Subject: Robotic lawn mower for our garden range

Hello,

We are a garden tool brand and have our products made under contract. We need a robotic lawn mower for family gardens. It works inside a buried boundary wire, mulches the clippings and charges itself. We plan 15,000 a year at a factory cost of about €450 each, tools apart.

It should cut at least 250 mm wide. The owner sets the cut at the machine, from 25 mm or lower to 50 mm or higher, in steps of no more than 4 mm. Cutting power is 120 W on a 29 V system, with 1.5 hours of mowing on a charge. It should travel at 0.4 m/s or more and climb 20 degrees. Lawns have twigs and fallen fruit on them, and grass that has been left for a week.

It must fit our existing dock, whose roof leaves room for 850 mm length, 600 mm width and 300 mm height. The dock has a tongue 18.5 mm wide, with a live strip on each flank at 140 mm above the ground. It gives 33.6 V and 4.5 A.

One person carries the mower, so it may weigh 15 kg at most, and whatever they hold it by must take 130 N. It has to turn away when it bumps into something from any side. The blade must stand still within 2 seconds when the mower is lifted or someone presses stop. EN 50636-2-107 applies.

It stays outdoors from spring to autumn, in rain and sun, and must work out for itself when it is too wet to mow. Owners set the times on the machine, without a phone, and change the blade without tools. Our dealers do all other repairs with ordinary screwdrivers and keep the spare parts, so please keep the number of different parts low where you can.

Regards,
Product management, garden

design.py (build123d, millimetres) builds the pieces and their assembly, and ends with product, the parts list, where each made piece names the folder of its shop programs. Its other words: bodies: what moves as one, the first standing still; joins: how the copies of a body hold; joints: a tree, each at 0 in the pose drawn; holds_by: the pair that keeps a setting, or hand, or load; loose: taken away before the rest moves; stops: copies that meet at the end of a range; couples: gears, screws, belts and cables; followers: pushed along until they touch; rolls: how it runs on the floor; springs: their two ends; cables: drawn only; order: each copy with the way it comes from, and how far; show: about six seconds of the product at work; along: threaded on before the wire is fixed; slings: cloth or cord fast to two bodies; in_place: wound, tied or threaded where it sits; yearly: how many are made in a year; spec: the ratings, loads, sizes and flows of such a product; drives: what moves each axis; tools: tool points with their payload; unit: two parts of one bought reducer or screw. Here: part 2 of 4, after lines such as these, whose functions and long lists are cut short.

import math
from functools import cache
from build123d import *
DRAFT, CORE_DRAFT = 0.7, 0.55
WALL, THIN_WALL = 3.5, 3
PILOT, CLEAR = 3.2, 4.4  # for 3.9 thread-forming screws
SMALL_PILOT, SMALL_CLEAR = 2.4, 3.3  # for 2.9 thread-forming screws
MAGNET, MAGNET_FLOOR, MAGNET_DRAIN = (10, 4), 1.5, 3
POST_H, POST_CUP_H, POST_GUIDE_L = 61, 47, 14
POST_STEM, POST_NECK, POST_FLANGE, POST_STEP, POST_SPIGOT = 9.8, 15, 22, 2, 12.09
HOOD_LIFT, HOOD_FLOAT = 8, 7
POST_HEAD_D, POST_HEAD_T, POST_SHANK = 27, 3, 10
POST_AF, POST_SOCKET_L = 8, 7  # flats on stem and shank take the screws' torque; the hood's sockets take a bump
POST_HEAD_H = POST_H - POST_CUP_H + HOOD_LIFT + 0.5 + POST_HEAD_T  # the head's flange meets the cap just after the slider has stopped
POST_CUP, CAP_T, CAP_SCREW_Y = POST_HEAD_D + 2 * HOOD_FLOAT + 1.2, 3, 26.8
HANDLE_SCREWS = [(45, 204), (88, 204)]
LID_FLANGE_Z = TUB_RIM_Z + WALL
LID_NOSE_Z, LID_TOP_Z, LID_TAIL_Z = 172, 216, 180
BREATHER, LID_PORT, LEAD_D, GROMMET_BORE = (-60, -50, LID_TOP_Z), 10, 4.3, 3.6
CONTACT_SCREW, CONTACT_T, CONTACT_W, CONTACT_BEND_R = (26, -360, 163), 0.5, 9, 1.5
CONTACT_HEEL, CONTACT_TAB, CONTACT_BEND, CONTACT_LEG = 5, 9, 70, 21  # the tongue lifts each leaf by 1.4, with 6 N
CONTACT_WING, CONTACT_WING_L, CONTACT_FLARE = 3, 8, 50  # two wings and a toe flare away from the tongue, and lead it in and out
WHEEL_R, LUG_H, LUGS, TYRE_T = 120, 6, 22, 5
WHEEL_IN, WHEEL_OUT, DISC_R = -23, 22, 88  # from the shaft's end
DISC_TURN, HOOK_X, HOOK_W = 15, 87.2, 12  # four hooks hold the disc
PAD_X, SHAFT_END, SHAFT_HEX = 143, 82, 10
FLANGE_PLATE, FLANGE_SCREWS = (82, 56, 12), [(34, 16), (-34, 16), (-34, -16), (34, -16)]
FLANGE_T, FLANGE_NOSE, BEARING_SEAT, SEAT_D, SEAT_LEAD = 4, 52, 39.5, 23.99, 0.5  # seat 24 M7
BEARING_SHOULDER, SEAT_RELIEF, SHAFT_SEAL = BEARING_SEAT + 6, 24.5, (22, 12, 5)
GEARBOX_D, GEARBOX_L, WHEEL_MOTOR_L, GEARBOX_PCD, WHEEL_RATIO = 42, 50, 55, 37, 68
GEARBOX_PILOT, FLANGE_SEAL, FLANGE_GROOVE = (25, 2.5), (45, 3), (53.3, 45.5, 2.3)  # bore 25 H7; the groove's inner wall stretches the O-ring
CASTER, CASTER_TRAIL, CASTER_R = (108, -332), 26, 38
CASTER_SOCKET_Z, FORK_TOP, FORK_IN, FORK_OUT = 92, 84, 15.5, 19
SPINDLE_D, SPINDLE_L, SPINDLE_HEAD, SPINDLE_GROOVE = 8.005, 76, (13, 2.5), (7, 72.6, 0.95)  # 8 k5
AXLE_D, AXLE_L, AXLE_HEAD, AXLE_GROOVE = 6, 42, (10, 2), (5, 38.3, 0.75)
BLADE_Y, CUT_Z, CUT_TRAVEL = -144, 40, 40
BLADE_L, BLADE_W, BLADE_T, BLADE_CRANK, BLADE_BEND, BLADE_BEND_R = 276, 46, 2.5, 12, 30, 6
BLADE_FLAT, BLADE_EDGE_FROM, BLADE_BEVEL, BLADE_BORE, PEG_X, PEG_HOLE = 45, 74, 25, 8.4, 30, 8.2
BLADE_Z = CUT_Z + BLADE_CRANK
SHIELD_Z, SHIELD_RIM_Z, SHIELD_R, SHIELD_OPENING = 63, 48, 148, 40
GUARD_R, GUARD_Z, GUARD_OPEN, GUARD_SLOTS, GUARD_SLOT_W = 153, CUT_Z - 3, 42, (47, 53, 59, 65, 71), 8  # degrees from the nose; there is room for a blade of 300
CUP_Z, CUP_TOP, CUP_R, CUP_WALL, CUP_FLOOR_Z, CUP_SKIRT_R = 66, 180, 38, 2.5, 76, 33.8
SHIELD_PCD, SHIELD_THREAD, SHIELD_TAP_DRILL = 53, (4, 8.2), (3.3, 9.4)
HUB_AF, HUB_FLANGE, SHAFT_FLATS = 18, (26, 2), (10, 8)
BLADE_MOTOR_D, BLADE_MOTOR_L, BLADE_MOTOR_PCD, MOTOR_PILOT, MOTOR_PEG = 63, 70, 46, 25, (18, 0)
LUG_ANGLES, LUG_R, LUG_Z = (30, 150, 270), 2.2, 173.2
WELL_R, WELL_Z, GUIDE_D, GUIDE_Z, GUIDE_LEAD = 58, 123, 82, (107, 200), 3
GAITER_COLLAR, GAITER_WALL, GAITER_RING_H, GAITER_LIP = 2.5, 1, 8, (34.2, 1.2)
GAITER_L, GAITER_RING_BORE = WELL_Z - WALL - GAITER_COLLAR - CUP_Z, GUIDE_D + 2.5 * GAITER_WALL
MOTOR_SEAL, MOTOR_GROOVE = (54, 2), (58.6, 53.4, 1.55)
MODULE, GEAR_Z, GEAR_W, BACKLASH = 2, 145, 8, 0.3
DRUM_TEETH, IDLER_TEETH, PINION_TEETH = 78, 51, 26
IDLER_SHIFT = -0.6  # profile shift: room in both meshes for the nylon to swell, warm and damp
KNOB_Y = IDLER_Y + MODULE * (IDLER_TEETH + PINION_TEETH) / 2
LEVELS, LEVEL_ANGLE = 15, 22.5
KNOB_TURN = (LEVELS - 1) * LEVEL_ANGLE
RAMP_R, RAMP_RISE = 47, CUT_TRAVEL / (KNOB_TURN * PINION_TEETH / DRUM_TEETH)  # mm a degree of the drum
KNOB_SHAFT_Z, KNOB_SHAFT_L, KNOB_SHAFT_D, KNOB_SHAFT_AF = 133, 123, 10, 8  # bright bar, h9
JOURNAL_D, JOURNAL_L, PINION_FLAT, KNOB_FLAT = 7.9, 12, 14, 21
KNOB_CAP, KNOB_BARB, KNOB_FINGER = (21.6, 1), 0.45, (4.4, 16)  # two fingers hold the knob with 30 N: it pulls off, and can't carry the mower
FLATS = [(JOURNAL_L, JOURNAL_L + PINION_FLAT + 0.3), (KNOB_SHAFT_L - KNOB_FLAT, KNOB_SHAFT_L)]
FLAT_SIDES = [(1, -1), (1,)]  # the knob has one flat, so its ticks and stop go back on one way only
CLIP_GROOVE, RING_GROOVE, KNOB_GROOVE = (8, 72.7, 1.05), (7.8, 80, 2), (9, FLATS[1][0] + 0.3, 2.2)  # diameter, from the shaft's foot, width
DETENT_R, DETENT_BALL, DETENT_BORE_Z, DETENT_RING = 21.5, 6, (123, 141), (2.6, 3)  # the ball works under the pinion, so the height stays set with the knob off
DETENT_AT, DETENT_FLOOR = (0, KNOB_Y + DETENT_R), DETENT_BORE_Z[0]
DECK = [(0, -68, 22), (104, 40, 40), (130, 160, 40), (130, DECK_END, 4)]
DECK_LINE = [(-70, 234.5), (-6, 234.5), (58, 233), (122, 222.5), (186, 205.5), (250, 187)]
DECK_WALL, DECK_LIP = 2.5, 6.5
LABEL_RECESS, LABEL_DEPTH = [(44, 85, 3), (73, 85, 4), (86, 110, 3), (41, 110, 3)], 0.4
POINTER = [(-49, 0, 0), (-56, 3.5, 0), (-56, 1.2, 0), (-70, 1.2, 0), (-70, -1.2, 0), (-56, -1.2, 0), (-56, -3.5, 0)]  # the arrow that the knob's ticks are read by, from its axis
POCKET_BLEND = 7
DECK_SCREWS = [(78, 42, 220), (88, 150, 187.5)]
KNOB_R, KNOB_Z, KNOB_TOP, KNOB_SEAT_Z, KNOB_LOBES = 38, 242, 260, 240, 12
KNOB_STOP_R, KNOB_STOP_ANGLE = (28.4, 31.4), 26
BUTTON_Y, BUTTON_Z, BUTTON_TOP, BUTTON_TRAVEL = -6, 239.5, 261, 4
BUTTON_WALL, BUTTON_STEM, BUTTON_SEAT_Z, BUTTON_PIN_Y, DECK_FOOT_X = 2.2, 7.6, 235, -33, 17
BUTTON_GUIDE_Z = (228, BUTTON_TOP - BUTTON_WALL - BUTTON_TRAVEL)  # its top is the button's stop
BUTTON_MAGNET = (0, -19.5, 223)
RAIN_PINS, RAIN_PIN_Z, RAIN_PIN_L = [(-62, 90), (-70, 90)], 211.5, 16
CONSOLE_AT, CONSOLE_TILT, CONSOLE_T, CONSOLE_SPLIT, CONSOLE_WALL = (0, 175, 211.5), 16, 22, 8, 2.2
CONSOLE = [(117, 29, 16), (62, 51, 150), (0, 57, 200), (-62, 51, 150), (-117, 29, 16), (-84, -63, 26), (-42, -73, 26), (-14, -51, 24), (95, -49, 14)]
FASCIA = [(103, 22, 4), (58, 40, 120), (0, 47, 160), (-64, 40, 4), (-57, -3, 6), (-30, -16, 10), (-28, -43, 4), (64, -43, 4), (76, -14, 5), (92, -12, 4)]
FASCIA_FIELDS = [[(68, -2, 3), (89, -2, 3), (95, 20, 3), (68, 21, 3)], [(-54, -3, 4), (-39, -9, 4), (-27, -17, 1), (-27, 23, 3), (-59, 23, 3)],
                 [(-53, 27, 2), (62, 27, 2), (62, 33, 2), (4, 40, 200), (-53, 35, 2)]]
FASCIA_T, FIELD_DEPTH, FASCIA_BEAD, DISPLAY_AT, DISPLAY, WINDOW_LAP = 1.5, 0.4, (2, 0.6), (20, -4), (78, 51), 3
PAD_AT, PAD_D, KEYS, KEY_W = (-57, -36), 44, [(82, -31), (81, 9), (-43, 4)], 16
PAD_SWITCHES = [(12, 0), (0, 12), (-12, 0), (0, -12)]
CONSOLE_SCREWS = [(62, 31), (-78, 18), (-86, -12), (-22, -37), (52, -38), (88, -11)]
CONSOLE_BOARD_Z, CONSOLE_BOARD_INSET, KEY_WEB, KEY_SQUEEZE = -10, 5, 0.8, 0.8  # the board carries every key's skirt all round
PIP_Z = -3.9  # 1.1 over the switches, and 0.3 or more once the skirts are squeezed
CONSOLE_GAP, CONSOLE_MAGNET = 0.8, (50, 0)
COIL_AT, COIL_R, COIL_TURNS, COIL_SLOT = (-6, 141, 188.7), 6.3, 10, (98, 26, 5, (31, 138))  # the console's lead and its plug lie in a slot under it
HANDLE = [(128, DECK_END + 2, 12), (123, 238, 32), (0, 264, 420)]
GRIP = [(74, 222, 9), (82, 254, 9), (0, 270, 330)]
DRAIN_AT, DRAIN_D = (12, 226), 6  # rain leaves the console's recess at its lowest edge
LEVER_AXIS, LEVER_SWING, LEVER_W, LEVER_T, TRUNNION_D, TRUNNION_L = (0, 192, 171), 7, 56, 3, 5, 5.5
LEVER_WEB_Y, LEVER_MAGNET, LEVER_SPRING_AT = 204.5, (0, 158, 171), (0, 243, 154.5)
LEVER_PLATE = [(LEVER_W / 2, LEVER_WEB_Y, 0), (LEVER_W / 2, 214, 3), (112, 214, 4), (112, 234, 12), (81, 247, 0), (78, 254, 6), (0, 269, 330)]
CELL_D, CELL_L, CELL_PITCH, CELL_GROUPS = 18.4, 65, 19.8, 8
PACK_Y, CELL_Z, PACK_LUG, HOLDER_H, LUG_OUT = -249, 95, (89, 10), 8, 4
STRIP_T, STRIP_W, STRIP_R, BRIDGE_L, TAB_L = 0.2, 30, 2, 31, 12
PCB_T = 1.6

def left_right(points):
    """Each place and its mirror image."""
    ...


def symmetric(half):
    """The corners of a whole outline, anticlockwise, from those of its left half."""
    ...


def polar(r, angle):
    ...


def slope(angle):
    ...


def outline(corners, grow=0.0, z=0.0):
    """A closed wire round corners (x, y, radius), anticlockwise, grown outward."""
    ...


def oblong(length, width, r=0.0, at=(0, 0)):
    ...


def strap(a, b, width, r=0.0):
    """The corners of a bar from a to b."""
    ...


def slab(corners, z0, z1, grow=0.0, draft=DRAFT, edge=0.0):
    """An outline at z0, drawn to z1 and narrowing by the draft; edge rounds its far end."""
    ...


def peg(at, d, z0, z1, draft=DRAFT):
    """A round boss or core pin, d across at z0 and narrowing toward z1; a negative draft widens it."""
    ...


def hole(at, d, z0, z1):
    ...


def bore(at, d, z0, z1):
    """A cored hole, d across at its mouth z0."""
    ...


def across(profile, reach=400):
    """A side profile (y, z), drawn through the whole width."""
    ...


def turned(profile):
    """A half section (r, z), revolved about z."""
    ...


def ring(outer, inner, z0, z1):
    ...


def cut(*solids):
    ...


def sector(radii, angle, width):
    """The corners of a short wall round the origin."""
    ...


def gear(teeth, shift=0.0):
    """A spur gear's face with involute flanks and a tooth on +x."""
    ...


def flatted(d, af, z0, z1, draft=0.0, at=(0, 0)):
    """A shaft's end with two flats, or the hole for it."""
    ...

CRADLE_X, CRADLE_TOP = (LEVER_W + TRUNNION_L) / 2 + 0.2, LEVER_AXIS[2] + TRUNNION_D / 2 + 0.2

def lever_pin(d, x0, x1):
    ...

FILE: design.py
def make_charging_contact():
    """The screw's axis is z, the tab's top z = 0; the leaf hangs toward -x."""
    r = CONTACT_BEND_R + CONTACT_T / 2
    with BuildPart() as contact:
        with BuildSketch(Plane.XZ):
            with BuildLine():
                tab = Line((CONTACT_HEEL, -CONTACT_T / 2), (-CONTACT_TAB, -CONTACT_T / 2))
                bend = JernArc(tab @ 1, tab % 1, r, CONTACT_BEND)
                leg = Line(bend @ 1, bend @ 1 + (bend % 1) * CONTACT_LEG)
                toe = JernArc(leg @ 1, leg % 1, r, CONTACT_FLARE)
                Line(toe @ 1, toe @ 1 + (toe % 1) * CONTACT_WING)
            trace(line_width=CONTACT_T)
        extrude(amount=CONTACT_W / 2, both=True)
        tip, along = leg @ 1 - (leg % 1) * CONTACT_T, leg % 1
        with BuildSketch(Plane((tip.X, 0, tip.Y), x_dir=(0, 1, 0), z_dir=(-along.X, 0, -along.Y))):
            for side in (1, -1):
                with BuildLine():
                    flare = JernArc((side * CONTACT_W / 2, 0), (side, 0), r, -side * CONTACT_FLARE)
                    Line(flare @ 1, flare @ 1 + (flare % 1) * CONTACT_WING)
                trace(line_width=CONTACT_T)
        extrude(amount=CONTACT_WING_L)
        cut(hole((0, 0), SMALL_CLEAR, -1, 1))
    return contact.part


CONSOLE_PLACE = Location(CONSOLE_AT, (-CONSOLE_TILT, 0, 0))
POCKET = [(u, (CONSOLE_PLACE * Pos(u, v, -CONSOLE_SPLIT / 2)).position.Y, r) for u, v, r in CONSOLE]


def pocket(grow, depth):
    """The console's recess in deck and handle, walls upright, its floor so far under the console's face."""
    return slab(POCKET, 250, 160, grow + 0.9).split(Plane(CONSOLE_PLACE).offset(-depth))


def handle_body(wall):
    """The bow and its thicker grip, both sloping like the console; with a wall, the room under them."""
    bows = []
    for corners, depth, edge in ((HANDLE, 11, 10), (GRIP, 5, 7)):
        bow = slab(symmetric(corners), LID_FLANGE_Z - wall, 230, -wall, 1.5).split(Plane(CONSOLE_PLACE).offset(-depth - wall), Keep.BOTTOM)
        bows.append(bow.fillet(edge - wall, bow.faces().sort_by(Axis.Z)[-1].edges()))
    return bows[0] + bows[1] - pocket(2 + wall, CONSOLE_T + wall)


def lever_notch():
    """The lever's way through the handle's front wall, whose top keeps the trunnions in their cradles.."""
    return slab(oblong(2 * CRADLE_X + TRUNNION_L + 2, 10, 0, (0, LEVER_AXIS[1])), LID_FLANGE_Z, CRADLE_TOP)


def make_handle():
    seat = LEVER_SPRING_AT[2] + GRIP_SPRING[4]
    with BuildPart() as room:
        add(handle_body(WALL))
        cut(*(slab(oblong(1.8, 90, 0, (x, 230)), LID_FLANGE_Z + 1, 205, 0, -DRAFT) for x, _ in left_right(HANDLE_SCREWS)))
        cut(*(peg(p, 13.6, LID_FLANGE_Z - 4, 200, -DRAFT) for p in left_right(HANDLE_SCREWS)))
        for reach, z in ((GRIP_SPRING[1] + 3, seat), (GRIP_SPRING[1] - 2 * GRIP_SPRING[0] - 0.8, seat - 4)):  # a cross of ribs seats the lever's spring
            cut(*(slab(oblong(*size, 0, LEVER_SPRING_AT), z, 190, 0, -DRAFT) for size in ((reach, 1.8), (1.8, reach))))
    with BuildPart() as handle:
        add(handle_body(0))
        cut(room.part, *(peg(p, 8.6, LID_FLANGE_Z + WALL, 190, -DRAFT) for p in left_right(HANDLE_SCREWS)))
        cut(lever_notch(), *(hole(p, CLEAR, LID_FLANGE_Z, 170) for p in left_right(HANDLE_SCREWS)))
        cut(*(hole(p, DRAIN_D, LID_FLANGE_Z, 180) for p in left_right([DRAIN_AT])))
    return handle.part


LEVER_REST = Pos(*LEVER_AXIS) * Rot(-LEVER_SWING, 0, 0) * Pos(*LEVER_AXIS).inverse()
LEVER_CUP_D, LEVER_CUP_TOP = MAGNET[0] + 4.4, LEVER_MAGNET[2] + MAGNET[1] + 0.5


def make_grip_lever():
    """As it lies when gripped, its plate against the handle's rim.."""
    low, top, plate = LEVER_AXIS[2] - LEVER_T / 2, LEVER_AXIS[2] + LEVER_T / 2, LID_FLANGE_Z - LEVER_T
    front, back = LEVER_WEB_Y - LEVER_T / 2, LEVER_WEB_Y + LEVER_T / 2
    arm = [(8, LEVER_MAGNET[1] - 8.5, 6), (LEVER_W / 2, LEVER_AXIS[1] - 12, 6), (LEVER_W / 2, LEVER_WEB_Y, 0)]
    with BuildPart() as lever:
        add([slab(symmetric(arm), low, top, draft=0), slab(symmetric(LEVER_PLATE), plate, LID_FLANGE_Z, draft=0), lever_pin(TRUNNION_D, -LEVER_W / 2 - TRUNNION_L, LEVER_W / 2 + TRUNNION_L)])
        add(across([(front + 0.3, plate), (back + 0.3, plate), (back, top), (front, top)], LEVER_W / 2))
        add(peg(LEVER_MAGNET, LEVER_CUP_D, top, LEVER_CUP_TOP))
        # the spring's seat lies level at rest
        z, lean = LEVER_SPRING_AT[2], LEVER_SWING + 3
        add([LEVER_REST.inverse() * s for s in (peg(LEVER_SPRING_AT, GRIP_SPRING[1] + 1, z, z - 2.5, -lean), peg(LEVER_SPRING_AT, GRIP_SPRING[1] - 2 * GRIP_SPRING[0] - 0.2, z, z + 3, lean))])
        cut(hole(LEVER_MAGNET, MAGNET[0] + 0.1, LEVER_MAGNET[2], LEVER_CUP_TOP), LEVER_REST.inverse() * peg(LEVER_SPRING_AT, 5, z + 3, z - 1, lean))
    return lever.part


# ======== Hood posts
SLIDER_FOOT, SPIGOT_L = -POST_GUIDE_L - HOOD_LIFT, 5
BUMP_SPRING_Z = (2 * POST_STEP, POST_H - POST_HEAD_H - 2 * POST_STEP)
# wire, outside, active coils, free length, fitted length
BUMP_SPRING = (1.5, 15, 8, 29.6, BUMP_SPRING_Z[1] - BUMP_SPRING_Z[0])
LIFT_SPRING = (1, 18.2, 4, 28, -WALL - SLIDER_FOOT)
BUTTON_SPRING = (1, 16, 5, 36, BUTTON_TOP - BUTTON_WALL - BUTTON_SEAT_Z)
DETENT_SPRING = (0.7, 5.6, 8, 20.5, 15)
GRIP_SPRING = (0.8, 11, 6, 31, 25)


def coil(spring):
    with BuildPart() as tube:
        add(ring(spring[1], spring[1] - 2 * spring[0], 0, spring[4]))
    return tube.part


def make_bump_spring():
    return coil(BUMP_SPRING)


def make_lift_spring():
    return coil(LIFT_SPRING)


def make_button_spring():
    return coil(BUTTON_SPRING)


def make_grip_spring():
    return coil(GRIP_SPRING)


def make_detent_spring():
    return coil(DETENT_SPRING)


def spring_spigot(z):
    """From z up: the neck for the bellows' lip, the spring's seat and the spigot that it grips."""
    seat, r = z + 2 * POST_STEP, POST_SPIGOT / 2
    return [(POST_NECK / 2, z), (POST_NECK / 2, z + POST_STEP), (POST_FLANGE / 2, z + POST_STEP + 0.1), (POST_FLANGE / 2, seat - 0.15), (r, seat), (r, seat + 2.5), (r - 1, seat + SPIGOT_L), (0, seat + SPIGOT_L)]


def post_flats(z0, z1):
    return [slab(oblong(12, 4, 0, (0, side * (POST_AF / 2 + 2))), z0, z1, draft=0) for side in (1, -1)]


def make_post_slider():
    r = POST_STEM / 2
    with BuildPart() as slider:
        add(turned([(0, SLIDER_FOOT), (r - 0.5, SLIDER_FOOT), (r, SLIDER_FOOT + 0.5), (r, 0), *spring_spigot(0)]))
        cut(*post_flats(SLIDER_FOOT, 0), bore((0, 0), PILOT, SLIDER_FOOT, SLIDER_FOOT + 14), peg((0, 0), 5.6, 2 * POST_STEP + SPIGOT_L, SLIDER_FOOT + 16, 3))
    return slider.part


def make_post_head():
    """z runs down from the hood. The shank meets the cap's hole at the end of the float, the flange its underside when the mower is lifted by the hood."""
    r, z = POST_SHANK / 2, POST_HEAD_H - POST_HEAD_T
    with BuildPart() as head:
        add(turned([(0, 0), (r - 0.6, 0), (r, 0.6), (r, z - 1), (r + 1, z - 0.2), (POST_HEAD_D / 2, z), (POST_HEAD_D / 2, POST_HEAD_H - 0.2), *spring_spigot(POST_HEAD_H)]))
        cut(*post_flats(0, POST_SOCKET_L), bore((0, 0), PILOT, 0, z - 3), peg((0, 0), 7.6, POST_HEAD_H + 2 * POST_STEP + SPIGOT_L, z, 1))
    return head.part


def make_post_cap():
    with BuildPart() as cap:
        add([peg((0, 0), POST_CUP + 5, 0, CAP_T, 2), slab(oblong(11, 2 * CAP_SCREW_Y + 11, 5.2), 0, CAP_T, draft=2)])
        cut(peg((0, 0), POST_SHANK + 2 * HOOD_FLOAT, 0, CAP_T, -1), *(hole((0, side * CAP_SCREW_Y), CLEAR, 0, CAP_T) for side in (1, -1)))
    return cap.part


def bellows(collars, length, valley, peak, folds, wall):
    """collars: (radius, height) at the foot and at the top."""
    (r0, h0), (r1, h1) = collars
    inner = [(r0, 0), (r0, h0), *((peak if k % 2 else valley, h0 + (length - h0 - h1) * k / (2 * folds)) for k in range(1, 2 * folds)), (r1, length - h1), (r1, length)]
    flank = wall * math.hypot(1, (peak - valley) * 2 * folds / (length - h0 - h1))
    return turned([*inner, *((r + (wall * 1.5 if k < 2 or k > len(inner) - 3 else flank), z) for k, (r, z) in reversed(list(enumerate(inner))))])


def make_post_bellows():
    length = POST_H - POST_HEAD_H
    with BuildPart() as boot:
        add(bellows([(POST_FLANGE / 2, 6)] * 2, length, 9, 12, 3, 1))
        add([ring(POST_FLANGE + 1, POST_NECK, z, z + POST_STEP) for z in (0, length - POST_STEP)])
    return boot.part


# ======== Drive wheels and casters
def make_drive_flange(stock=0.0):
    """Die casting."""
    with BuildPart() as flange:
        add([slab(oblong(*FLANGE_PLATE), FLANGE_T, -stock, -0.15, -2), peg((0, 0), 30.6, FLANGE_T, FLANGE_NOSE, 0.8)])
        for side in (1, -1):
            add(Solid.make_loft([outline(strap((side * 12, 0), (side * reach, 0), t), z=z) for reach, t, z in ((38, 3.4, FLANGE_T), (14, 2, FLANGE_NOSE - 14))], ruled=True))
        (pilot, deep), seal = GEARBOX_PILOT, SHAFT_SEAL[0]
        cut(peg((0, 0), seal + 2 * SEAT_LEAD, FLANGE_NOSE, FLANGE_NOSE - 1.5, 45))
        if stock:
            cut(peg((0, 0), pilot - 2 * stock, -stock, BEARING_SHOULDER - stock, 1.4), peg((0, 0), seal - 1.3 * stock, FLANGE_NOSE, BEARING_SHOULDER - stock, 1.8))
        else:  # one stepped bore: the gearbox's pilot, a relief, the seats of the 6901 bearing and of the shaft seal; the O-ring's groove
            lead = (SEAT_RELIEF - SEAT_D) / 2 / slope(59)
            cut(turned([(0, 0), (pilot / 2 + SEAT_LEAD, 0), (pilot / 2, SEAT_LEAD), (pilot / 2, deep), (SEAT_RELIEF / 2, deep), (SEAT_RELIEF / 2, BEARING_SEAT - 1), (SEAT_D / 2, BEARING_SEAT - 1 + lead),
                        (SEAT_D / 2, BEARING_SHOULDER), (seal / 2, BEARING_SHOULDER), (seal / 2, FLANGE_NOSE), (0, FLANGE_NOSE)]))
            cut(ring(*FLANGE_GROOVE[:2], 0, FLANGE_GROOVE[2]))
        cut(*(peg(p, CLEAR + 0.5, FLANGE_T, -stock, 3) for p in FLANGE_SCREWS), *(peg(polar(GEARBOX_PCD / 2, a), 3.7, FLANGE_T, -stock, 2) for a in range(45, 360, 90)))
    return flange.part


def make_gearbox():
    with BuildPart() as housing:
        add([hole((0, 0), GEARBOX_D, -GEARBOX_L, 0), hole((0, 0), GEARBOX_PILOT[0] - 0.06, 0, 2)])
        cut(hole((0, 0), 36, -GEARBOX_L, -10), hole((0, 0), 12.06, -10, 2), *(hole(polar(GEARBOX_PCD / 2, a), 3, -8, 0) for a in range(45, 360, 90)))
    return housing.part


def make_gearbox_output():
    with BuildPart() as output:
        add([hole((0, 0), 35.9, -GEARBOX_L + 0.1, -10.1), hole((0, 0), 12, -11, SHAFT_END - 26)])
        with BuildSketch(Plane.XY.offset(SHAFT_END - 26)):
            RegularPolygon(SHAFT_HEX / 2, 6, major_radius=False)
        extrude(amount=26)
        cut(hole((0, 0), 6, SHAFT_END - 16, SHAFT_END), hole((0, 0), 9, -GEARBOX_L, -GEARBOX_L + 11))
    return output.part


def make_wheel_motor():
    end = -GEARBOX_L - WHEEL_MOTOR_L
    with BuildPart() as stator:
        add(hole((0, 0), GEARBOX_D, end, -GEARBOX_L))
        cut(hole((0, 0), 24, end + 8, -GEARBOX_L - 6), hole((0, 0), 5.06, end + 2, -GEARBOX_L))
    return stator.part


def make_wheel_rotor():
    end = -GEARBOX_L - WHEEL_MOTOR_L
    with BuildPart() as rotor:
        add([hole((0, 0), 23, end + 8.1, -GEARBOX_L - 6.1), hole((0, 0), 5, end + 3, -GEARBOX_L + 2), hole((0, 0), 8, -GEARBOX_L + 1, -GEARBOX_L + 10)])
    return rotor.part


TYRE_R = WHEEL_R - LUG_H


def tyre_bed():
    """The rim's outside, from the disc's edge to the inner side of the wheel."""
    r, z = TYRE_R - TYRE_T, WHEEL_OUT - THIN_WALL
    return [(DISC_R + WALL, WHEEL_OUT), (DISC_R + WALL + 0.2, z), (r - 2.5, z), (r - 0.6, z - 2), (r, WHEEL_IN)]


def make_drive_wheel():
    """z runs outward from the shaft's end."""
    r, z = TYRE_R - TYRE_T - WALL, WHEEL_OUT - THIN_WALL - WALL
    with BuildPart() as wheel:
        add(turned([(0, WALL), (DISC_R - 0.2, WALL), (DISC_R, WHEEL_OUT), *tyre_bed(),
                    (r, WHEEL_IN), (r - 0.6, z), (DISC_R + WALL, z), (DISC_R + WALL - 0.3, 0), (9.3, 0), (9, WHEEL_IN - 2), (0, WHEEL_IN - 2)]))
        add([slab(strap(polar(7, a), polar(DISC_R + 1, a), 2.6), 1, -14) for a in range(0, 360, 30)])
        with BuildSketch():
            RegularPolygon(SHAFT_HEX / 2 + 0.05, 6, major_radius=False)
        extrude(amount=WHEEL_IN - 2, mode=Mode.SUBTRACT)
        cut(hole((0, 0), 6.6, 0, WALL), *(slab(oblong(4, HOOK_W + 0.6, 0, (HOOK_X - 1.8, 0)), 0, WALL + 1).rotate(Axis.Z, DISC_TURN + a) for a in range(0, 360, 90)))
    return wheel.part


def make_tyre():
    r = TYRE_R
    lug = [(r - 1, -3.2, 0), (WHEEL_R, -1.6, 0), (WHEEL_R, 1.6, 0), (r - 1, 3.2, 0)]
    with BuildPart() as tyre:
        add(turned([*tyre_bed(), (r, WHEEL_IN), (r - 0.6, WHEEL_OUT - 4), (r - 2, WHEEL_OUT - 1.2), (r - 5, WHEEL_OUT)]))
        add([slab(lug, WHEEL_IN, WHEEL_OUT - 4).rotate(Axis.Z, 360 * k / LUGS - 90) for k in range(LUGS)])
    return tyre.part


def make_wheel_disc():
    z, t = WHEEL_OUT, 2.4
    dish = [(0, z - 4), (40, z - 3.6), (66, z - 2), (81, z + 0.6), (83.5, z + 3)]
    tongue = [(32, -30, 31), (32, 72, 18), (-32, 72, 18), (-32, -30, 31)]
    back = [(r + 0.8 * (r > 70), h - t) for r, h in reversed(dish)]
    hook = [(HOOK_X - 1.9, z), (HOOK_X - 1.6, -3.5), (HOOK_X - 0.4, -3.5), (HOOK_X + 0.9, -0.8), (HOOK_X + 0.9, -0.1), (HOOK_X, -0.1), (HOOK_X, z)]
    with BuildPart() as disc:
        add(turned([*dish, (DISC_R + 1.2, z + 3), (DISC_R + 2.5, z + 2), (DISC_R + 2.6, z), (DISC_R - 0.25, z), (DISC_R - 0.3, z - 3), (DISC_R - 2.9, z - 3), (DISC_R - 3, z + 0.6), *back]))
        add([across(hook, HOOK_W / 2).rotate(Axis.Z, a) for a in range(0, 360, 90)])
        add(slab(tongue, z - 4.5, z + 0.5, 0, 25, 2) - turned([*((r, h + 1) for r, h in back), (0, 0), (back[0][0], 0)]))
        cut(slab(tongue, z - 7, z + 0.5 - t, -0.9, 25))
        cut(peg((0, 60), 50, z - 0.7, z + 0.6, -60) & slab(tongue, z - 2, z + 2, -3, 0))  # finger scoop
    return disc.part


def fork_gap(z):
    return slab(oblong(2 * FORK_IN, 100, 0, (0, 10)), FORK_TOP - 3.5, z, 0, -CORE_DRAFT)


def make_caster_fork():
    side = [(-13, FORK_TOP, 0), (-13, 70, 10), (CASTER_TRAIL - 3, CASTER_R - 17, 9), (CASTER_TRAIL + 14, CASTER_R - 2, 9), (17, FORK_TOP, 0)]
    with BuildPart() as fork:
        add([Plane.YZ.location * slab(side, 0, way * FORK_OUT, 0, DRAFT, 1.5) for way in (1, -1)])
        add([hole((0, 0), 15, FORK_TOP - 1, CASTER_SOCKET_Z - 1), hole((0, 0), 12, FORK_TOP, CASTER_SOCKET_Z)])
        cut(fork_gap(10), hole((0, 0), SPINDLE_D - 0.09, 70, CASTER_SOCKET_Z))
        cut(Plane.YZ.location * hole((CASTER_TRAIL, CASTER_R), AXLE_D + 0.1, -FORK_OUT, FORK_OUT))
    return fork.part


def make_caster_wheel():
    with BuildPart() as wheel:
        with BuildSketch(Plane.XZ):
            with BuildLine():
                half = [(CASTER_R - 1.6, 13), (CASTER_R - 3.3, 13), (CASTER_R - 3.5, 1.6), (6.4, 1.6), (6.2, FORK_IN - 0.3), (AXLE_D / 2 + 0.26, FORK_IN - 0.3)]
                Polyline(*half, (AXLE_D / 2 + 0.12, 0), *((r, -z) for r, z in reversed(half)))
                ThreePointArc(half[0], (CASTER_R, 0), (half[0][0], -half[0][1]))
            make_face()
        revolve(axis=Axis.Z)
    return wheel.part


def headed_pin(d, length, head, groove):
    """The head bears on z = 0; the groove takes a DIN 6799 clip."""
    (r, at), top = (groove[0] / 2, groove[1]), groove[1] + groove[2]
    with BuildPart() as pin:
        add(turned([(0, -head[1]), (head[0] / 2 - 0.4, -head[1]), (head[0] / 2, 0.4 - head[1]), (head[0] / 2, 0), (d / 2, 0), (d / 2, at), (r, at), (r, top), (d / 2, top),
                    (d / 2, length - 0.6), (d / 2 - 0.5, length), (0, length)]))
    return pin.part


def make_caster_spindle():
    return headed_pin(SPINDLE_D, SPINDLE_L, SPINDLE_HEAD, SPINDLE_GROOVE)


def make_caster_axle():
    return headed_pin(AXLE_D, AXLE_L, AXLE_HEAD, AXLE_GROOVE)


# ======== Mowing unit, about the blade's axis
MOTOR_Z = CUP_FLOOR_Z + WALL
MOTOR_SCREWS = [polar(BLADE_MOTOR_PCD / 2, a) for a in range(45, 360, 90)]
SHIELD_SCREWS = [polar(SHIELD_PCD / 2, a) for a in range(0, 360, 90)]
CARRIER_UNDER, SHOULDER_Z = BLADE_Z + BLADE_T, SHIELD_Z + 1
HUB_NECK_Z = SHOULDER_Z - HUB_FLANGE[1]


def make_motor_cup(drilled=True):
    """Die casting."""
    with BuildPart() as cup:
        add(peg((0, 0), 2 * CUP_R, CUP_TOP, CUP_Z + GAITER_LIP[1]))
        for angle in LUG_ANGLES:
            with BuildSketch(Plane.YZ.rotated((0, 0, angle)).offset(CUP_R - 2)):
                with Locations((0, LUG_Z)):
                    Circle(LUG_R)
                Polygon((-LUG_R, LUG_Z), (LUG_R, LUG_Z), (LUG_R + 0.2, CUP_TOP), (-LUG_R - 0.2, CUP_TOP), align=None)
            extrude(amount=RAMP_R + 5 - CUP_R + 2)
        add(peg((0, 0), 2 * (RAMP_R + 4.8), CUP_TOP, CUP_Z, 2), mode=Mode.INTERSECT)
        cut(peg((0, 0), 2 * (CUP_R - CUP_WALL), CUP_TOP, MOTOR_Z, 0.95), peg((0, 0), 2 * CUP_SKIRT_R, CUP_Z + GAITER_LIP[1], CUP_FLOOR_Z, 3))
        add([peg(p, 8.4, CUP_Z, CUP_FLOOR_Z, -3) for p in SHIELD_SCREWS] + [peg(MOTOR_PEG, 2.9, MOTOR_Z, MOTOR_Z + 2, 7)])
        add([slab(strap(polar(15, 22.5 + a), polar(30, 22.5 + a), 2.6), CUP_FLOOR_Z, CUP_Z + 2, 0, 3) for a in range(0, 360, 45)])
        cut(*(peg(p, 4.4, MOTOR_Z, CUP_FLOOR_Z, -5) for p in MOTOR_SCREWS))
        outer, inner, depth = MOTOR_GROOVE
        cut(turned([(inner / 2 - 0.1, MOTOR_Z), (inner / 2 + 0.1, MOTOR_Z - depth), (outer / 2 - 0.1, MOTOR_Z - depth), (outer / 2 + 0.1, MOTOR_Z)]))
        if drilled:
            cut(hole((0, 0), MOTOR_PILOT, CUP_FLOOR_Z, MOTOR_Z), *(hole(p, d, CUP_Z, CUP_Z + depth) for p in SHIELD_SCREWS for d, depth in (SHIELD_THREAD, SHIELD_TAP_DRILL)))
        else:
            cut(*(peg(p, 3.1, CUP_Z, CUP_Z + 6, 2.5) for p in SHIELD_SCREWS))
    return cup.part


def make_blade_shield():
    """Its guard reaches under the blade at the sides and behind; a comb and the open front let the grass in."""
    z, r, spigot = SHIELD_Z, SHIELD_OPENING / 2, CUP_SKIRT_R - 0.15
    guard = [(SHIELD_R - 2, SHIELD_RIM_Z), (GUARD_R, SHIELD_RIM_Z), (GUARD_R + 0.2, GUARD_Z), (GUARD_R + 2.8, GUARD_Z), (GUARD_R + 3, SHIELD_RIM_Z), (GUARD_R + 2.9, SHIELD_RIM_Z + 2.5), (SHIELD_R - 2, SHIELD_RIM_Z + 2.5)]
    with BuildPart() as shield:
        add(turned([(r, CUP_Z), (spigot - 2, CUP_Z), (spigot - 1.9, CUP_Z + 3), (spigot - 0.7, CUP_Z + 3), (spigot - 0.1, CUP_Z + 2), (spigot, CUP_Z),
                    (60, CUP_Z), (64, CUP_Z - 0.5), (112, CUP_Z - 0.5), (141, z - 8), (SHIELD_R, SHIELD_RIM_Z + 2), (SHIELD_R, SHIELD_RIM_Z), (SHIELD_R - 3, SHIELD_RIM_Z), (139.8, z - 10.4), (111.5, z),
                    (38, z), (37.8, z - 4.5), (36, z - 4.5), (35.8, z), (r, z)]))
        add(turned(guard))
        cut(*(slab(strap((0, 0), polar(200, side * a - 90), GUARD_SLOT_W), GUARD_Z, SHIELD_RIM_Z, 0, 2) for a in GUARD_SLOTS for side in (1, -1)))
        mouth = [(0, 0, 0), (*polar(300, -90 - GUARD_OPEN), 0), (*polar(300, GUARD_OPEN - 90), 0)]
        cut(slab(mouth, SHIELD_RIM_Z, GUARD_Z, 0, -2), slab(mouth, SHIELD_RIM_Z, SHIELD_RIM_Z + 3, draft=0) - hole((0, 0), 2 * SHIELD_R, SHIELD_RIM_Z, SHIELD_RIM_Z + 3))
        cut(*(hole(p, 4.5, z, CUP_Z) for p in SHIELD_SCREWS))
    return shield.part


def make_gaiter():
    """Its foot is stretched onto the cup; its lip lies between cup and shield, where the shield's screws squeeze the bead by a fifth."""
    foot, (r, t) = CUP_R - 1.8, GAITER_LIP
    with BuildPart() as gaiter:
        add(bellows([(foot, 5), (GUIDE_D / 2, 7)], GAITER_L, 42.5, 49.5, 5, GAITER_WALL))
        add(turned([(r, 0), (foot + 0.5, 0), (foot + 0.5, t), (r + 1.8, t), (r + 1.4, 1.25 * t), (r + 0.4, 1.25 * t), (r, t)]))
    return gaiter.part

def make_gaiter_ring():
    """Pushed over the gaiter's neck, it squeezes this by a sixth onto the guide tube, and seats on the tube's collar. Its top lies on z = 0.
    Its flange stands out past the folds, for a sleeve of 104 by 113 to push on."""
    r, h, flange = GAITER_RING_BORE / 2, GAITER_RING_H, WELL_R - 1.5
    with BuildPart() as collar:
        add(turned([(r + 0.06, 0), (r + 2.4, 0), (r + 2.5, 2.5 - h), (flange - 0.05, 2.5 - h), (flange, -h), (r + 0.8, -h), (r, 1.5 - h)]))
    return collar.part


def make_blade_motor():
    top = MOTOR_Z + BLADE_MOTOR_L
    with BuildPart() as stator:
        add([hole((0, 0), BLADE_MOTOR_D, MOTOR_Z, top), hole((0, 0), MOTOR_PILOT - 0.1, CUP_FLOOR_Z + 0.5, MOTOR_Z)])
        cut(hole((0, 0), 34, MOTOR_Z + 11, top - 12), hole((0, 0), 12.06, CUP_FLOOR_Z, top - 3), hole(MOTOR_PEG, 3, MOTOR_Z, MOTOR_Z + 3), *(hole(p, 4, MOTOR_Z, MOTOR_Z + 9) for p in MOTOR_SCREWS))
    return stator.part


def make_blade_rotor():
    top = MOTOR_Z + BLADE_MOTOR_L
    with BuildPart() as rotor:
        add([hole((0, 0), 33, MOTOR_Z + 11.1, top - 12.1), hole((0, 0), 12, SHOULDER_Z, top - 4), flatted(*SHAFT_FLATS, CARRIER_UNDER + 0.5, SHOULDER_Z), hole((0, 0), 8, CUT_Z + 0.2, CARRIER_UNDER + 0.5)])
    return rotor.part


def make_blade_hub():
    """Sintered. The nut clamps the blade through it to the shaft's shoulder, steel on steel."""
    with BuildPart() as hub:
        with BuildSketch(Plane.XY.offset(CARRIER_UNDER)):
            RegularPolygon(HUB_AF / 2, 6, major_radius=False)
        extrude(amount=HUB_NECK_Z - CARRIER_UNDER)
        add(hole((0, 0), HUB_FLANGE[0], HUB_NECK_Z, SHOULDER_Z))
        cut(flatted(SHAFT_FLATS[0] + 0.1, SHAFT_FLATS[1] + 0.1, CARRIER_UNDER, SHOULDER_Z))
    return hub.part


def make_blade_carrier():
    z = CARRIER_UNDER
    with BuildPart() as carrier:
        add(turned([(0, z), (44, z), (43.8, z + 3), (34, z + 3), (33.8, z + 7.5), (32, z + 7.5), (31.8, z + 3), (13.2, z + 3), (13, HUB_NECK_Z), (0, HUB_NECK_Z)]))
        add([hole(p, PEG_HOLE - 0.2, z - BLADE_T + 0.2, z) for p in left_right([(PEG_X, 0)])])
        with BuildSketch(Plane.XY.offset(z)):
            RegularPolygon(HUB_AF / 2 - 0.04, 6, major_radius=False)
        extrude(amount=HUB_NECK_Z - z, mode=Mode.SUBTRACT)
        cut(*(hole(p, 3.5, z - BLADE_T, z + 1) for p in left_right([(PEG_X, 0)])))
    return carrier.part


BLADE_RAMP = (BLADE_CRANK - 2 * (BLADE_BEND_R + BLADE_T / 2) * (1 - math.cos(math.radians(BLADE_BEND)))) / math.sin(math.radians(BLADE_BEND))


def make_blade():
    r = BLADE_BEND_R + BLADE_T / 2
    with BuildPart() as blade:
        with BuildSketch(Plane.XZ):
            with BuildLine():
                flat = Line((0, BLADE_Z + BLADE_T / 2), (BLADE_FLAT, BLADE_Z + BLADE_T / 2))
                down = JernArc(flat @ 1, flat % 1, r, -BLADE_BEND)
                ramp = Line(down @ 1, down @ 1 + (down % 1) * BLADE_RAMP)
                up = JernArc(ramp @ 1, ramp % 1, r, BLADE_BEND)
                Line(up @ 1, (BLADE_L / 2, (up @ 1).Y))
            trace(line_width=BLADE_T)
        extrude(amount=BLADE_W / 2, both=True)
        with BuildSketch(Plane.YZ.offset(BLADE_EDGE_FROM)):
            for side in (1, -1):
                Polygon((side * BLADE_W / 2, CUT_Z), (side * BLADE_W / 2, CUT_Z + 3), (side * (BLADE_W / 2 - 3 / slope(BLADE_BEVEL)), CUT_Z + 3), align=None)
        extrude(amount=BLADE_L / 2, dir=(1, 0, 0), mode=Mode.SUBTRACT)
        mirror(about=Plane.YZ)
        cut(hole((0, 0), BLADE_BORE, BLADE_Z, CARRIER_UNDER), *(hole(p, PEG_HOLE, BLADE_Z, CARRIER_UNDER) for p in left_right([(PEG_X, 0)])))
    return blade.part


def make_hand_nut():
    """It only turns the steel nut, whose face bears on the blade."""
    top = BLADE_Z - 0.3
    with BuildPart() as nut:
        add([peg((0, 0), 72, top, top - 2.5, 10), peg((0, 0), 21, top - 1, CUT_Z + 1)])
        add([slab(strap(polar(8, a), polar(33, a), 3), top - 2.5, CUT_Z + 1, 0, 2) for a in range(0, 360, 90)])
        with BuildSketch(Plane.XY.offset(top)):
            RegularPolygon(6.46, 6, major_radius=False)  # grips an ISO 7040 M8 nut
        extrude(amount=-6.5, mode=Mode.SUBTRACT)
        cut(hole((0, 0), 12.6, CUT_Z, top))
    return nut.part


# ======== Cutting height
def ramp_height(angle):
    """The cam drum's ramp, so many degrees on from a lug of the cup at the middle setting."""
    return LUG_Z - LUG_R * math.hypot(1, math.degrees(RAMP_RISE) / RAMP_R) + RAMP_RISE * angle


def gear_wheel(teeth, phase=0.0, shift=0.0):
    """Toothed rim and web."""
    return Solid.extrude(gear(teeth, shift).rotate(Axis.Z, phase).translate((0, 0, GEAR_Z)), (0, 0, GEAR_W)) - peg((0, 0), MODULE * (teeth - 2.5) + 2 * shift - 5, GEAR_Z + THIN_WALL, GEAR_Z + GEAR_W + 1, -DRAFT)


def make_cam_drum():
    reach, top = 57, ramp_height(57)
    with BuildPart() as drum:
        add(peg((0, 0), 2 * RAMP_R + 8, GEAR_Z + 1, top))
        for angle in LUG_ANGLES:
            steps = [-reach + 15 * k for k in range(9)]
            cut(Solid.make_loft([Wire.make_polygon([(*polar(r, angle + a), z) for r, z in ((42, ramp_height(a)), (56, ramp_height(a)), (56, top + 9), (42, top + 9))]) for a in (*steps[:-1], 60)]))
            cut(slab(strap(polar(42, angle - reach), polar(56, angle - reach), 0.6), ramp_height(-reach) - 0.3, top + 1, 0, -1))
        add([gear_wheel(DRUM_TEETH, 90), peg((0, 0), 110, GEAR_Z, WELL_Z)])
        cut(peg((0, 0), 2 * RAMP_R - 0.6, GEAR_Z, top + 1, -CORE_DRAFT), peg((0, 0), 104.1, WELL_Z, GEAR_Z))
    return drum.part


def make_idler():
    with BuildPart() as idler:
        add([gear_wheel(IDLER_TEETH, 90, IDLER_SHIFT), peg((0, 0), 16.5, GEAR_Z + 1, GEAR_Z + 11)])
        add([slab(strap(polar(7, a), polar(IDLER_TEETH - 4, a), 1.8), GEAR_Z + 1, GEAR_Z + GEAR_W - 1) for a in range(0, 360, 60)])
        cut(bore((0, 0), 10.35, GEAR_Z, GEAR_Z + 11))
    return idler.part


DETENT_BALL_Z = DETENT_FLOOR + DETENT_SPRING[4] + DETENT_BALL / 2 - 0.8
DETENT_NOTCH = DETENT_BALL_Z + DETENT_BALL / 2 * math.sqrt(2)


def make_pinion():
    width, height = DETENT_RING
    with BuildPart() as pinion:
        add([gear_wheel(PINION_TEETH, 90 + 180 / PINION_TEETH), peg((0, 0), 15.5, GEAR_Z + 1, GEAR_Z + PINION_FLAT)])
        cut(flatted(KNOB_SHAFT_D + 0.1, KNOB_SHAFT_AF + 0.08, GEAR_Z + PINION_FLAT, GEAR_Z, -CORE_DRAFT))
        # detent ring, with a notch for each level
        add(peg((0, 0), 2 * DETENT_R + width, GEAR_Z, GEAR_Z - height) - peg((0, 0), 2 * DETENT_R - width, GEAR_Z, GEAR_Z - height, -DRAFT))
        notch = Solid.extrude(Face(Wire.make_polygon([(DETENT_R - 3, 0, DETENT_NOTCH), (DETENT_R - 3, 3, DETENT_NOTCH - 3), (DETENT_R - 3, -3, DETENT_NOTCH - 3)])), (6, 0, 0))
        cut(*(notch.rotate(Axis.Z, LEVEL_ANGLE * k) for k in range(round(360 / LEVEL_ANGLE))))
    return pinion.part


def make_knob_shaft():
    r, top = KNOB_SHAFT_D / 2, KNOB_SHAFT_L
    grooves = [p for d, z, w in (CLIP_GROOVE, RING_GROOVE, KNOB_GROOVE) for p in ((r, z), (d / 2, z), (d / 2, z + w), (r, z + w))]
    with BuildPart() as shaft:
        add(turned([(0, 0), (JOURNAL_D / 2 - 0.5, 0), (JOURNAL_D / 2, 0.5), (JOURNAL_D / 2, JOURNAL_L), (r, JOURNAL_L), *grooves, (r, top - 0.5), (r - 0.5, top), (0, top)]))
        for (z0, z1), sides in zip(FLATS, FLAT_SIDES):
            with BuildSketch(Plane.YZ):
                with Locations(*((side * (KNOB_SHAFT_AF / 2 + 10), (z0 + z1) / 2) for side in sides)):
                    Rectangle(20, z1 - z0)
            extrude(amount=r, both=True, mode=Mode.SUBTRACT)
    return shaft.part


KNOB_FOOT = KNOB_SHAFT_Z + FLATS[1][0]
KNOB_BARB_Z = KNOB_SHAFT_Z + sum(KNOB_GROOVE[1:]) - KNOB_BARB - 0.05


def knob_bore(z):
    """From the barbs to z."""
    d, flat = KNOB_SHAFT_D + 0.06, (KNOB_SHAFT_AF + 0.06) / 2
    return peg((0, 0), d, KNOB_BARB_Z, z, -CORE_DRAFT) & slab(oblong(2 * d, 2 * d, 0, (0, flat - d)), KNOB_BARB_Z, z, draft=-CORE_DRAFT)


def make_height_knob():
    with BuildPart() as knob:
        add(turned([(0, KNOB_TOP), (20, KNOB_TOP), (KNOB_R - 5, KNOB_TOP - 2), (KNOB_R - 2, KNOB_TOP - 4.5), (KNOB_R - 1.5, KNOB_Z), (KNOB_R - 4, KNOB_Z),
                    (KNOB_R - 4.5, KNOB_TOP - 5.5), (KNOB_R - 6, KNOB_TOP - 4.4), (20, KNOB_TOP - 2.6), (0, KNOB_TOP - 2.6)]))
        add([slab(oblong(4, 13, 1.5, (KNOB_R - 1.5, 0)), KNOB_Z, KNOB_TOP - 5, 0, 2).rotate(Axis.Z, 360 * k / KNOB_LOBES) for k in range(KNOB_LOBES)])
        # a tick for each of the fifteen levels, and the ring inside them
        cut(*(slab(oblong(9 if k % 2 == 0 else 5, 1.2, 0, (28, 0)), KNOB_TOP - 2.1, KNOB_TOP + 1, draft=0).rotate(Axis.Z, 180 - KNOB_TURN / 2 + LEVEL_ANGLE * k) for k in range(LEVELS)))
        cut(ring(37, 34.6, KNOB_TOP - 0.5, KNOB_TOP), hole((0, 0), KNOB_CAP[0] + 0.4, KNOB_TOP - KNOB_CAP[1], KNOB_TOP))
        # hub and stop rib
        add([peg((0, 0), 15.8, KNOB_TOP - KNOB_CAP[1], KNOB_FOOT), slab(sector(KNOB_STOP_R, 90, KNOB_STOP_ANGLE), KNOB_Z - 1.4, KNOB_TOP - 3, 0, -CORE_DRAFT)])
        # two round sides of the hub are slit into fingers, whose barbs catch in the shaft's groove
        r, tip, (width, length) = KNOB_SHAFT_D / 2 + 0.05, KNOB_SHAFT_D / 2 - KNOB_BARB, KNOB_FINGER
        barbs = turned([(r + 0.5, KNOB_BARB_Z - 2), (r, KNOB_BARB_Z - 1.3), (tip, KNOB_BARB_Z - 0.2), (tip, KNOB_BARB_Z), (r + 0.5, KNOB_BARB_Z + r + 0.5 - tip)])
        cut(knob_bore(KNOB_TOP) + knob_bore(KNOB_FOOT) - (barbs & slab(oblong(20, width + 1), KNOB_FOOT, KNOB_TOP, draft=0)))
        cut(*(slab(oblong(20, 1.3, 0, (0, side * (width + 1.3) / 2)), KNOB_FOOT, KNOB_FOOT + length, 0, CORE_DRAFT) for side in (1, -1)))
    return knob.part


def make_knob_cap():
    with BuildPart() as cap:
        add(peg((0, 0), KNOB_CAP[0], 0, KNOB_CAP[1], 3))
    return cap.part


# ======== Deck, stop button and console
LEAD_PORT = (COIL_AT[0], COIL_AT[1] - COIL_R)
CONSOLE_MAGNETS = [(*p, 1.3 - CONSOLE_T) for p in left_right([CONSOLE_MAGNET])]
DECK_MAGNETS = [tuple((CONSOLE_PLACE * Pos(x, y, -CONSOLE_T)).position - Vector(0, 0, MAGNET[1] + 1.6)) for x, y, _ in CONSOLE_MAGNETS]
KNOB_AT = (0, KNOB_Y)


def deck_body(drop):
    """All that lies so far under the deck's crowned face."""
    sections = []
    for y, z in DECK_LINE:
        a, b = (Vector(side * 190, y * 1.0, z - drop - 24) for side in (1, -1))
        sections.append(Wire([Edge.make_three_point_arc(a, (0, y, z - drop), b), *Wire.make_polygon([b, (b.X, y, 120), (a.X, y, 120), a], close=False).edges()]))
    return Solid.make_loft(sections)


def deck_form(wall):
    """The deck as one solid, blended into the console's recess; with a wall, the room under it."""
    recess = pocket(2 + wall, CONSOLE_T + wall)
    body = (slab(symmetric(DECK), 170, 250, -wall) & deck_body(wall)) - recess
    return body.fillet(POCKET_BLEND - wall, [edge for edge in body.faces().sort_by(Axis.Z)[-1].edges() if recess.distance_to(edge @ 0.5) < 0.01])


def deck_lip(drop):
    """All that lies under the deck's outer lip."""
    return deck_body(drop) - pocket(3 + DECK_WALL, CONSOLE_T + DECK_WALL)


def make_deck():
    screws, recess = left_right(DECK_SCREWS), pocket(3, CONSOLE_T + 1)
    lever_stop = (LEVER_REST * Pos(0, LEVER_MAGNET[1] - LEVER_CUP_D / 2, LEVER_CUP_TOP)).position
    with BuildPart() as deck:
        add(deck_form(0))
        add([peg(KNOB_AT, 78, KNOB_SEAT_Z, 222, -28), hole((0, BUTTON_Y), 19, 230, BUTTON_SEAT_Z)])
        cut(deck_form(DECK_WALL), peg(KNOB_AT, 76, KNOB_SEAT_Z - DECK_WALL, 215, -28), deck_lip(DECK_LIP))
        add([(peg(p, 13.6, p[2], p[2] + 12, -DRAFT) & deck_body(1)) - recess for p in screws])
        add([peg((0, BUTTON_Y), 13.2, 233, z) for z in BUTTON_GUIDE_Z] + [peg((0, BUTTON_PIN_Y), 8.6, 233, 228),
             peg((0, BUTTON_PIN_Y), 8.6, 233, BUTTON_SEAT_Z)])
        add([peg(p, 6, 224.5, RAIN_PIN_Z + 7) for p in RAIN_PINS])
        add(slab(oblong(2, 9, 0, (0, lever_stop.Y + 4)), lever_stop.Z, 194, 0, -DRAFT) - recess)  # the lever's rest
        add(Pos(*KNOB_AT) * slab(sector(KNOB_STOP_R, 270, 360 - KNOB_TURN - KNOB_STOP_ANGLE), KNOB_SEAT_Z - 1, KNOB_Z + 2.5, 0, CORE_DRAFT))
        add([peg(p, 5, LID_TOP_Z, 233, -DRAFT) for p in left_right([(DECK_FOOT_X, BUTTON_Y)])])  # feet lead a blow on the button into the lid
        add([peg(p, MAGNET[0] + 4, p[2] - 1.5, p[2] + 8, -DRAFT) - recess for p in DECK_MAGNETS])
        cut(*(slab(shape, 210, 240, draft=0) - deck_body(LABEL_DEPTH) for shape in (LABEL_RECESS, [(x, y + KNOB_Y, r) for x, y, r in POINTER])),
            *(peg(p, 9, p[2] + DECK_WALL, 245, -DRAFT) for p in screws))
        cut(*(hole(p, CLEAR, p[2], p[2] + 4) for p in screws), hole(KNOB_AT, 18, 230, KNOB_SEAT_Z), hole((0, BUTTON_PIN_Y), 4.3, 225, 240),
            peg((0, BUTTON_Y), BUTTON_STEM + 0.3, *BUTTON_GUIDE_Z, -CORE_DRAFT),
            *(hole(p, 2.95, RAIN_PIN_Z, 240) for p in RAIN_PINS))
        cut(slab(oblong(*COIL_SLOT), 188, 206, 0, -DRAFT), *(hole(p, MAGNET[0] + 0.1, p[2], p[2] + 9) for p in DECK_MAGNETS))
    return deck.part


HOLDER_Z = BUTTON_GUIDE_Z[0] - THIN_WALL


def make_stop_button():
    cap = symmetric([(18, -25, 5), (31, 12, 4)])
    with BuildPart() as button:
        add([slab(symmetric([(0, -56, 16), (46, 14, 3)]), BUTTON_Z, BUTTON_Z + 2), slab(cap, BUTTON_Z + 1, BUTTON_TOP, 0, 4, 2.5)])
        cut(slab(cap, BUTTON_Z, BUTTON_TOP - BUTTON_WALL, -2.1, 4))
        add([peg((0, BUTTON_Y), BUTTON_STEM, BUTTON_GUIDE_Z[0], BUTTON_TOP - 1, -CORE_DRAFT), peg((0, BUTTON_PIN_Y), 4, BUTTON_Z + 1, HOLDER_Z)])
        cut(bore((0, BUTTON_Y), PILOT, BUTTON_GUIDE_Z[0], BUTTON_TOP - BUTTON_WALL))
    return button.part


def make_magnet_holder():
    """Screwed to the button's stem and clocked by its pin, it is the button's return stop."""
    top = BUTTON_GUIDE_Z[0]
    with BuildPart() as holder:
        add([slab(oblong(13, BUTTON_Y - BUTTON_PIN_Y + 12, 6, (0, (BUTTON_Y + BUTTON_PIN_Y) / 2)), top, HOLDER_Z), peg(BUTTON_MAGNET, MAGNET[0] + 4.4, top, BUTTON_MAGNET[2] - MAGNET_FLOOR)])
        cut(peg(BUTTON_MAGNET, MAGNET[0] + 0.1, BUTTON_MAGNET[2], top, -1), hole((0, BUTTON_Y), CLEAR, HOLDER_Z, top), hole((0, BUTTON_PIN_Y), 3.9, HOLDER_Z, top))
    return holder.part


def key_shape(at, grow=0.0):
    return oblong(KEY_W + 2 * grow, KEY_W + 2 * grow, 5 + grow, at)


def key_holes(keys):
    return [slab(key_shape(p, 0.3), -4, 1, draft=0) for p in keys]


def make_console_top():
    with BuildPart() as top:
        add(slab(CONSOLE, -CONSOLE_SPLIT, 0, 0, 3, 2.5))
        add(slab(FASCIA, 0, FASCIA_BEAD[1], FASCIA_BEAD[0], 45))
        cut(slab(CONSOLE, -CONSOLE_SPLIT, -THIN_WALL, -CONSOLE_WALL, 3), slab(FASCIA, -FASCIA_T, 1, 0.15, 0))
        add([peg(p, 5.6, CONSOLE_BOARD_Z, -2, -DRAFT) for p in CONSOLE_SCREWS])
        cut(slab(oblong(*DISPLAY, 1, DISPLAY_AT), -4, 1, draft=0), hole(PAD_AT, PAD_D + 0.6, -4, 1), *key_holes(KEYS), *(bore(p, SMALL_PILOT, CONSOLE_BOARD_Z, -2.6) for p in CONSOLE_SCREWS))
    return top.part


def make_console_fascia():
    with BuildPart() as fascia:
        add(slab(FASCIA, -FASCIA_T, 0, draft=0))
        cut(*(slab(field, -FIELD_DEPTH, 0, draft=0) for field in FASCIA_FIELDS))
        cut(*key_holes(KEYS[1:]), slab(oblong(*DISPLAY, 1, DISPLAY_AT), -4, 1, WINDOW_LAP + 0.15, 0))
    return fascia.part


def make_display_window():
    """Glued all round to the ledge of the console's top."""
    with BuildPart() as window:
        with BuildSketch():
            RectangleRounded(DISPLAY[0] + 2 * WINDOW_LAP, DISPLAY[1] + 2 * WINDOW_LAP, 1 + WINDOW_LAP)
        extrude(amount=FASCIA_T)
    return window.part


CONSOLE_PORT = (LEAD_PORT[0], (LEAD_PORT[1] - CONSOLE_AT[1] + polar(CONSOLE_T + 2, CONSOLE_TILT)[1]) / polar(1, CONSOLE_TILT)[0])
CONSOLE_SCREW_Z, CONSOLE_RIM_Z = CONSOLE_BOARD_Z - PCB_T - 1.8, -CONSOLE_SPLIT - CONSOLE_GAP
KEY_SEAL_Z = KEY_SQUEEZE - THIN_WALL  # the keys' skirts seal against the top, squeezed by a tenth


def make_console_base():
    under = CONSOLE_BOARD_Z - PCB_T
    with BuildPart() as base:
        add(slab(CONSOLE, CONSOLE_RIM_Z, -CONSOLE_T, 0, 18))
        cut(slab(CONSOLE, CONSOLE_RIM_Z, CONSOLE_WALL - CONSOLE_T, -CONSOLE_WALL, 18))
        add([peg(p, 3.4, under, 1 - CONSOLE_T, -DRAFT) for p in (PAD_AT, *KEYS)])  # posts behind the keys
        add([peg(CONSOLE_PORT, LID_PORT + 5, 1 - CONSOLE_T, WALL - CONSOLE_T), *(peg(p, MAGNET[0] + 3.4, p[2], p[2] + MAGNET[1]) for p in CONSOLE_MAGNETS)])
        cut(*(hole(p, MAGNET[0] + 0.1, p[2], p[2] + MAGNET[1]) for p in CONSOLE_MAGNETS))
        add([peg(p, 9.6, under, 1 - CONSOLE_T, -DRAFT) for p in CONSOLE_SCREWS])
        cut(*(peg(p, 6.2, CONSOLE_SCREW_Z, -CONSOLE_T, -DRAFT) for p in CONSOLE_SCREWS))
        cut(*(hole(p, SMALL_CLEAR, under, CONSOLE_SCREW_Z) for p in CONSOLE_SCREWS), hole(CONSOLE_PORT, LID_PORT, -CONSOLE_T, WALL - CONSOLE_T))
    return base.part


def make_console_tape():
    """Foam tape round the base's rim, squeezed by a third.."""
    with BuildPart() as tape:
        add(slab(CONSOLE, 0, 1.5 * CONSOLE_GAP, -0.1, 0))
        cut(slab(CONSOLE, 0, 1.5 * CONSOLE_GAP, -2.1, 0))
    return tape.part


def make_direction_pad():
    """Its middle rocks on a thin web inside the rim."""
    r = PAD_D / 2
    face = [(0, 0.7), (r - 9, 0.9), (r - 8.6, 0.5), (r - 8, 1.1), (r - 4, 2.4), (r - 1, 2), (r, 0.8)]
    web = [(r - 1.3, -THIN_WALL), (r - 1.5, 2 - KEY_WEB), (r - 4, 2.4 - KEY_WEB), (r - 5.5, 1.9 - KEY_WEB), (r - 6, -THIN_WALL)]
    with BuildPart() as pad:
        add(turned([*face, (r, KEY_SEAL_Z), (r + 1.5, KEY_SEAL_Z), (r + 1.5, CONSOLE_BOARD_Z), (r - 0.5, CONSOLE_BOARD_Z), *web, (0, -THIN_WALL)]))
        add([hole(p, 4, PIP_Z, -THIN_WALL) for p in PAD_SWITCHES])
    return pad.part


def make_key():
    """A hollow cap, whose plunger hangs on the thin web of its top."""
    top = 1.6
    with BuildPart() as key:
        add([slab(key_shape((0, 0)), -THIN_WALL, top, 0, 1, 1), slab(key_shape((0, 0), 1.4), CONSOLE_BOARD_Z, KEY_SEAL_Z, draft=2)])
        cut(slab(key_shape((0, 0), -0.6), CONSOLE_BOARD_Z, top - KEY_WEB, 0, 5))
        add(peg((0, 0), 7, top - KEY_WEB, PIP_Z, 3))
    return key.part


def make_display():
    with BuildPart() as display:
        add(slab(oblong(DISPLAY[0] + 5, DISPLAY[1] + 5, 1), CONSOLE_BOARD_Z, -THIN_WALL, draft=0))
        add(slab(oblong(DISPLAY[0] - 0.4, DISPLAY[1] - 0.4, 1), -THIN_WALL, 0.5 - THIN_WALL, draft=0))
    return display.part


# ======== Battery and boards
CELLS = [((k - (CELL_GROUPS - 1) / 2) * CELL_PITCH, side * CELL_PITCH / 2) for k in range(CELL_GROUPS) for side in (1, -1)]
CELL_TAPS = [(CELLS[-1][0], 12), *((k * CELL_PITCH, 18 if k % 2 else 12) for k in range(3, -4, -1)), (CELLS[0][0], 12)]  # from minus to plus


def make_cell_holder():
    """The cells' ends lie on z = 0."""
    with BuildPart() as holder:
        add([peg(p, CELL_D + 3.4, 0, HOLDER_H, 1) for p in CELLS])
        add([slab(oblong(CELL_PITCH * (CELL_GROUPS - 0.6), 4.5, 0, (0, side * (CELL_PITCH - 1.5))), 0, -1.5) for side in (1, -1)])
        cut(*(slab(oblong(3, 50, 0, (x, 0)), 0, -2, draft=-DRAFT) for x, _ in CELL_TAPS[1::2]))  # ways for the tap wires
        for x, y in left_right([PACK_LUG]):
            add([slab(strap((math.copysign(CELLS[-1][0], x), y), (x, y), 9), 0, 2), peg((x, y), 10, 0, 2), peg((x, y), 10, 0, -LUG_OUT)])
        cut(*(peg(p, CELL_D + 0.35, HOLDER_H, 0, 1) for p in CELLS), *(peg(p, CLEAR - 0.1, 0, z, -1) for p in left_right([PACK_LUG]) for z in (2, -LUG_OUT)))
    return holder.part


def strip(length):
    with BuildPart() as plate:
        with BuildSketch():
            RectangleRounded(length, STRIP_W, STRIP_R)
        extrude(amount=STRIP_T)
    return plate.part


def make_cell_bridge():
    return strip(BRIDGE_L)


def make_cell_tab():
    return strip(TAB_L)


def board(corners, screws, d, leads=(), grow=0.0):
    with BuildPart() as pcb:
        extrude(Face(outline(corners, grow)), PCB_T, dir=(0, 0, 1))
        cut(*(hole(p, d, 0, PCB_T) for p in screws), *(hole(p, p[2], 0, PCB_T) for p in leads))
    return pcb.part
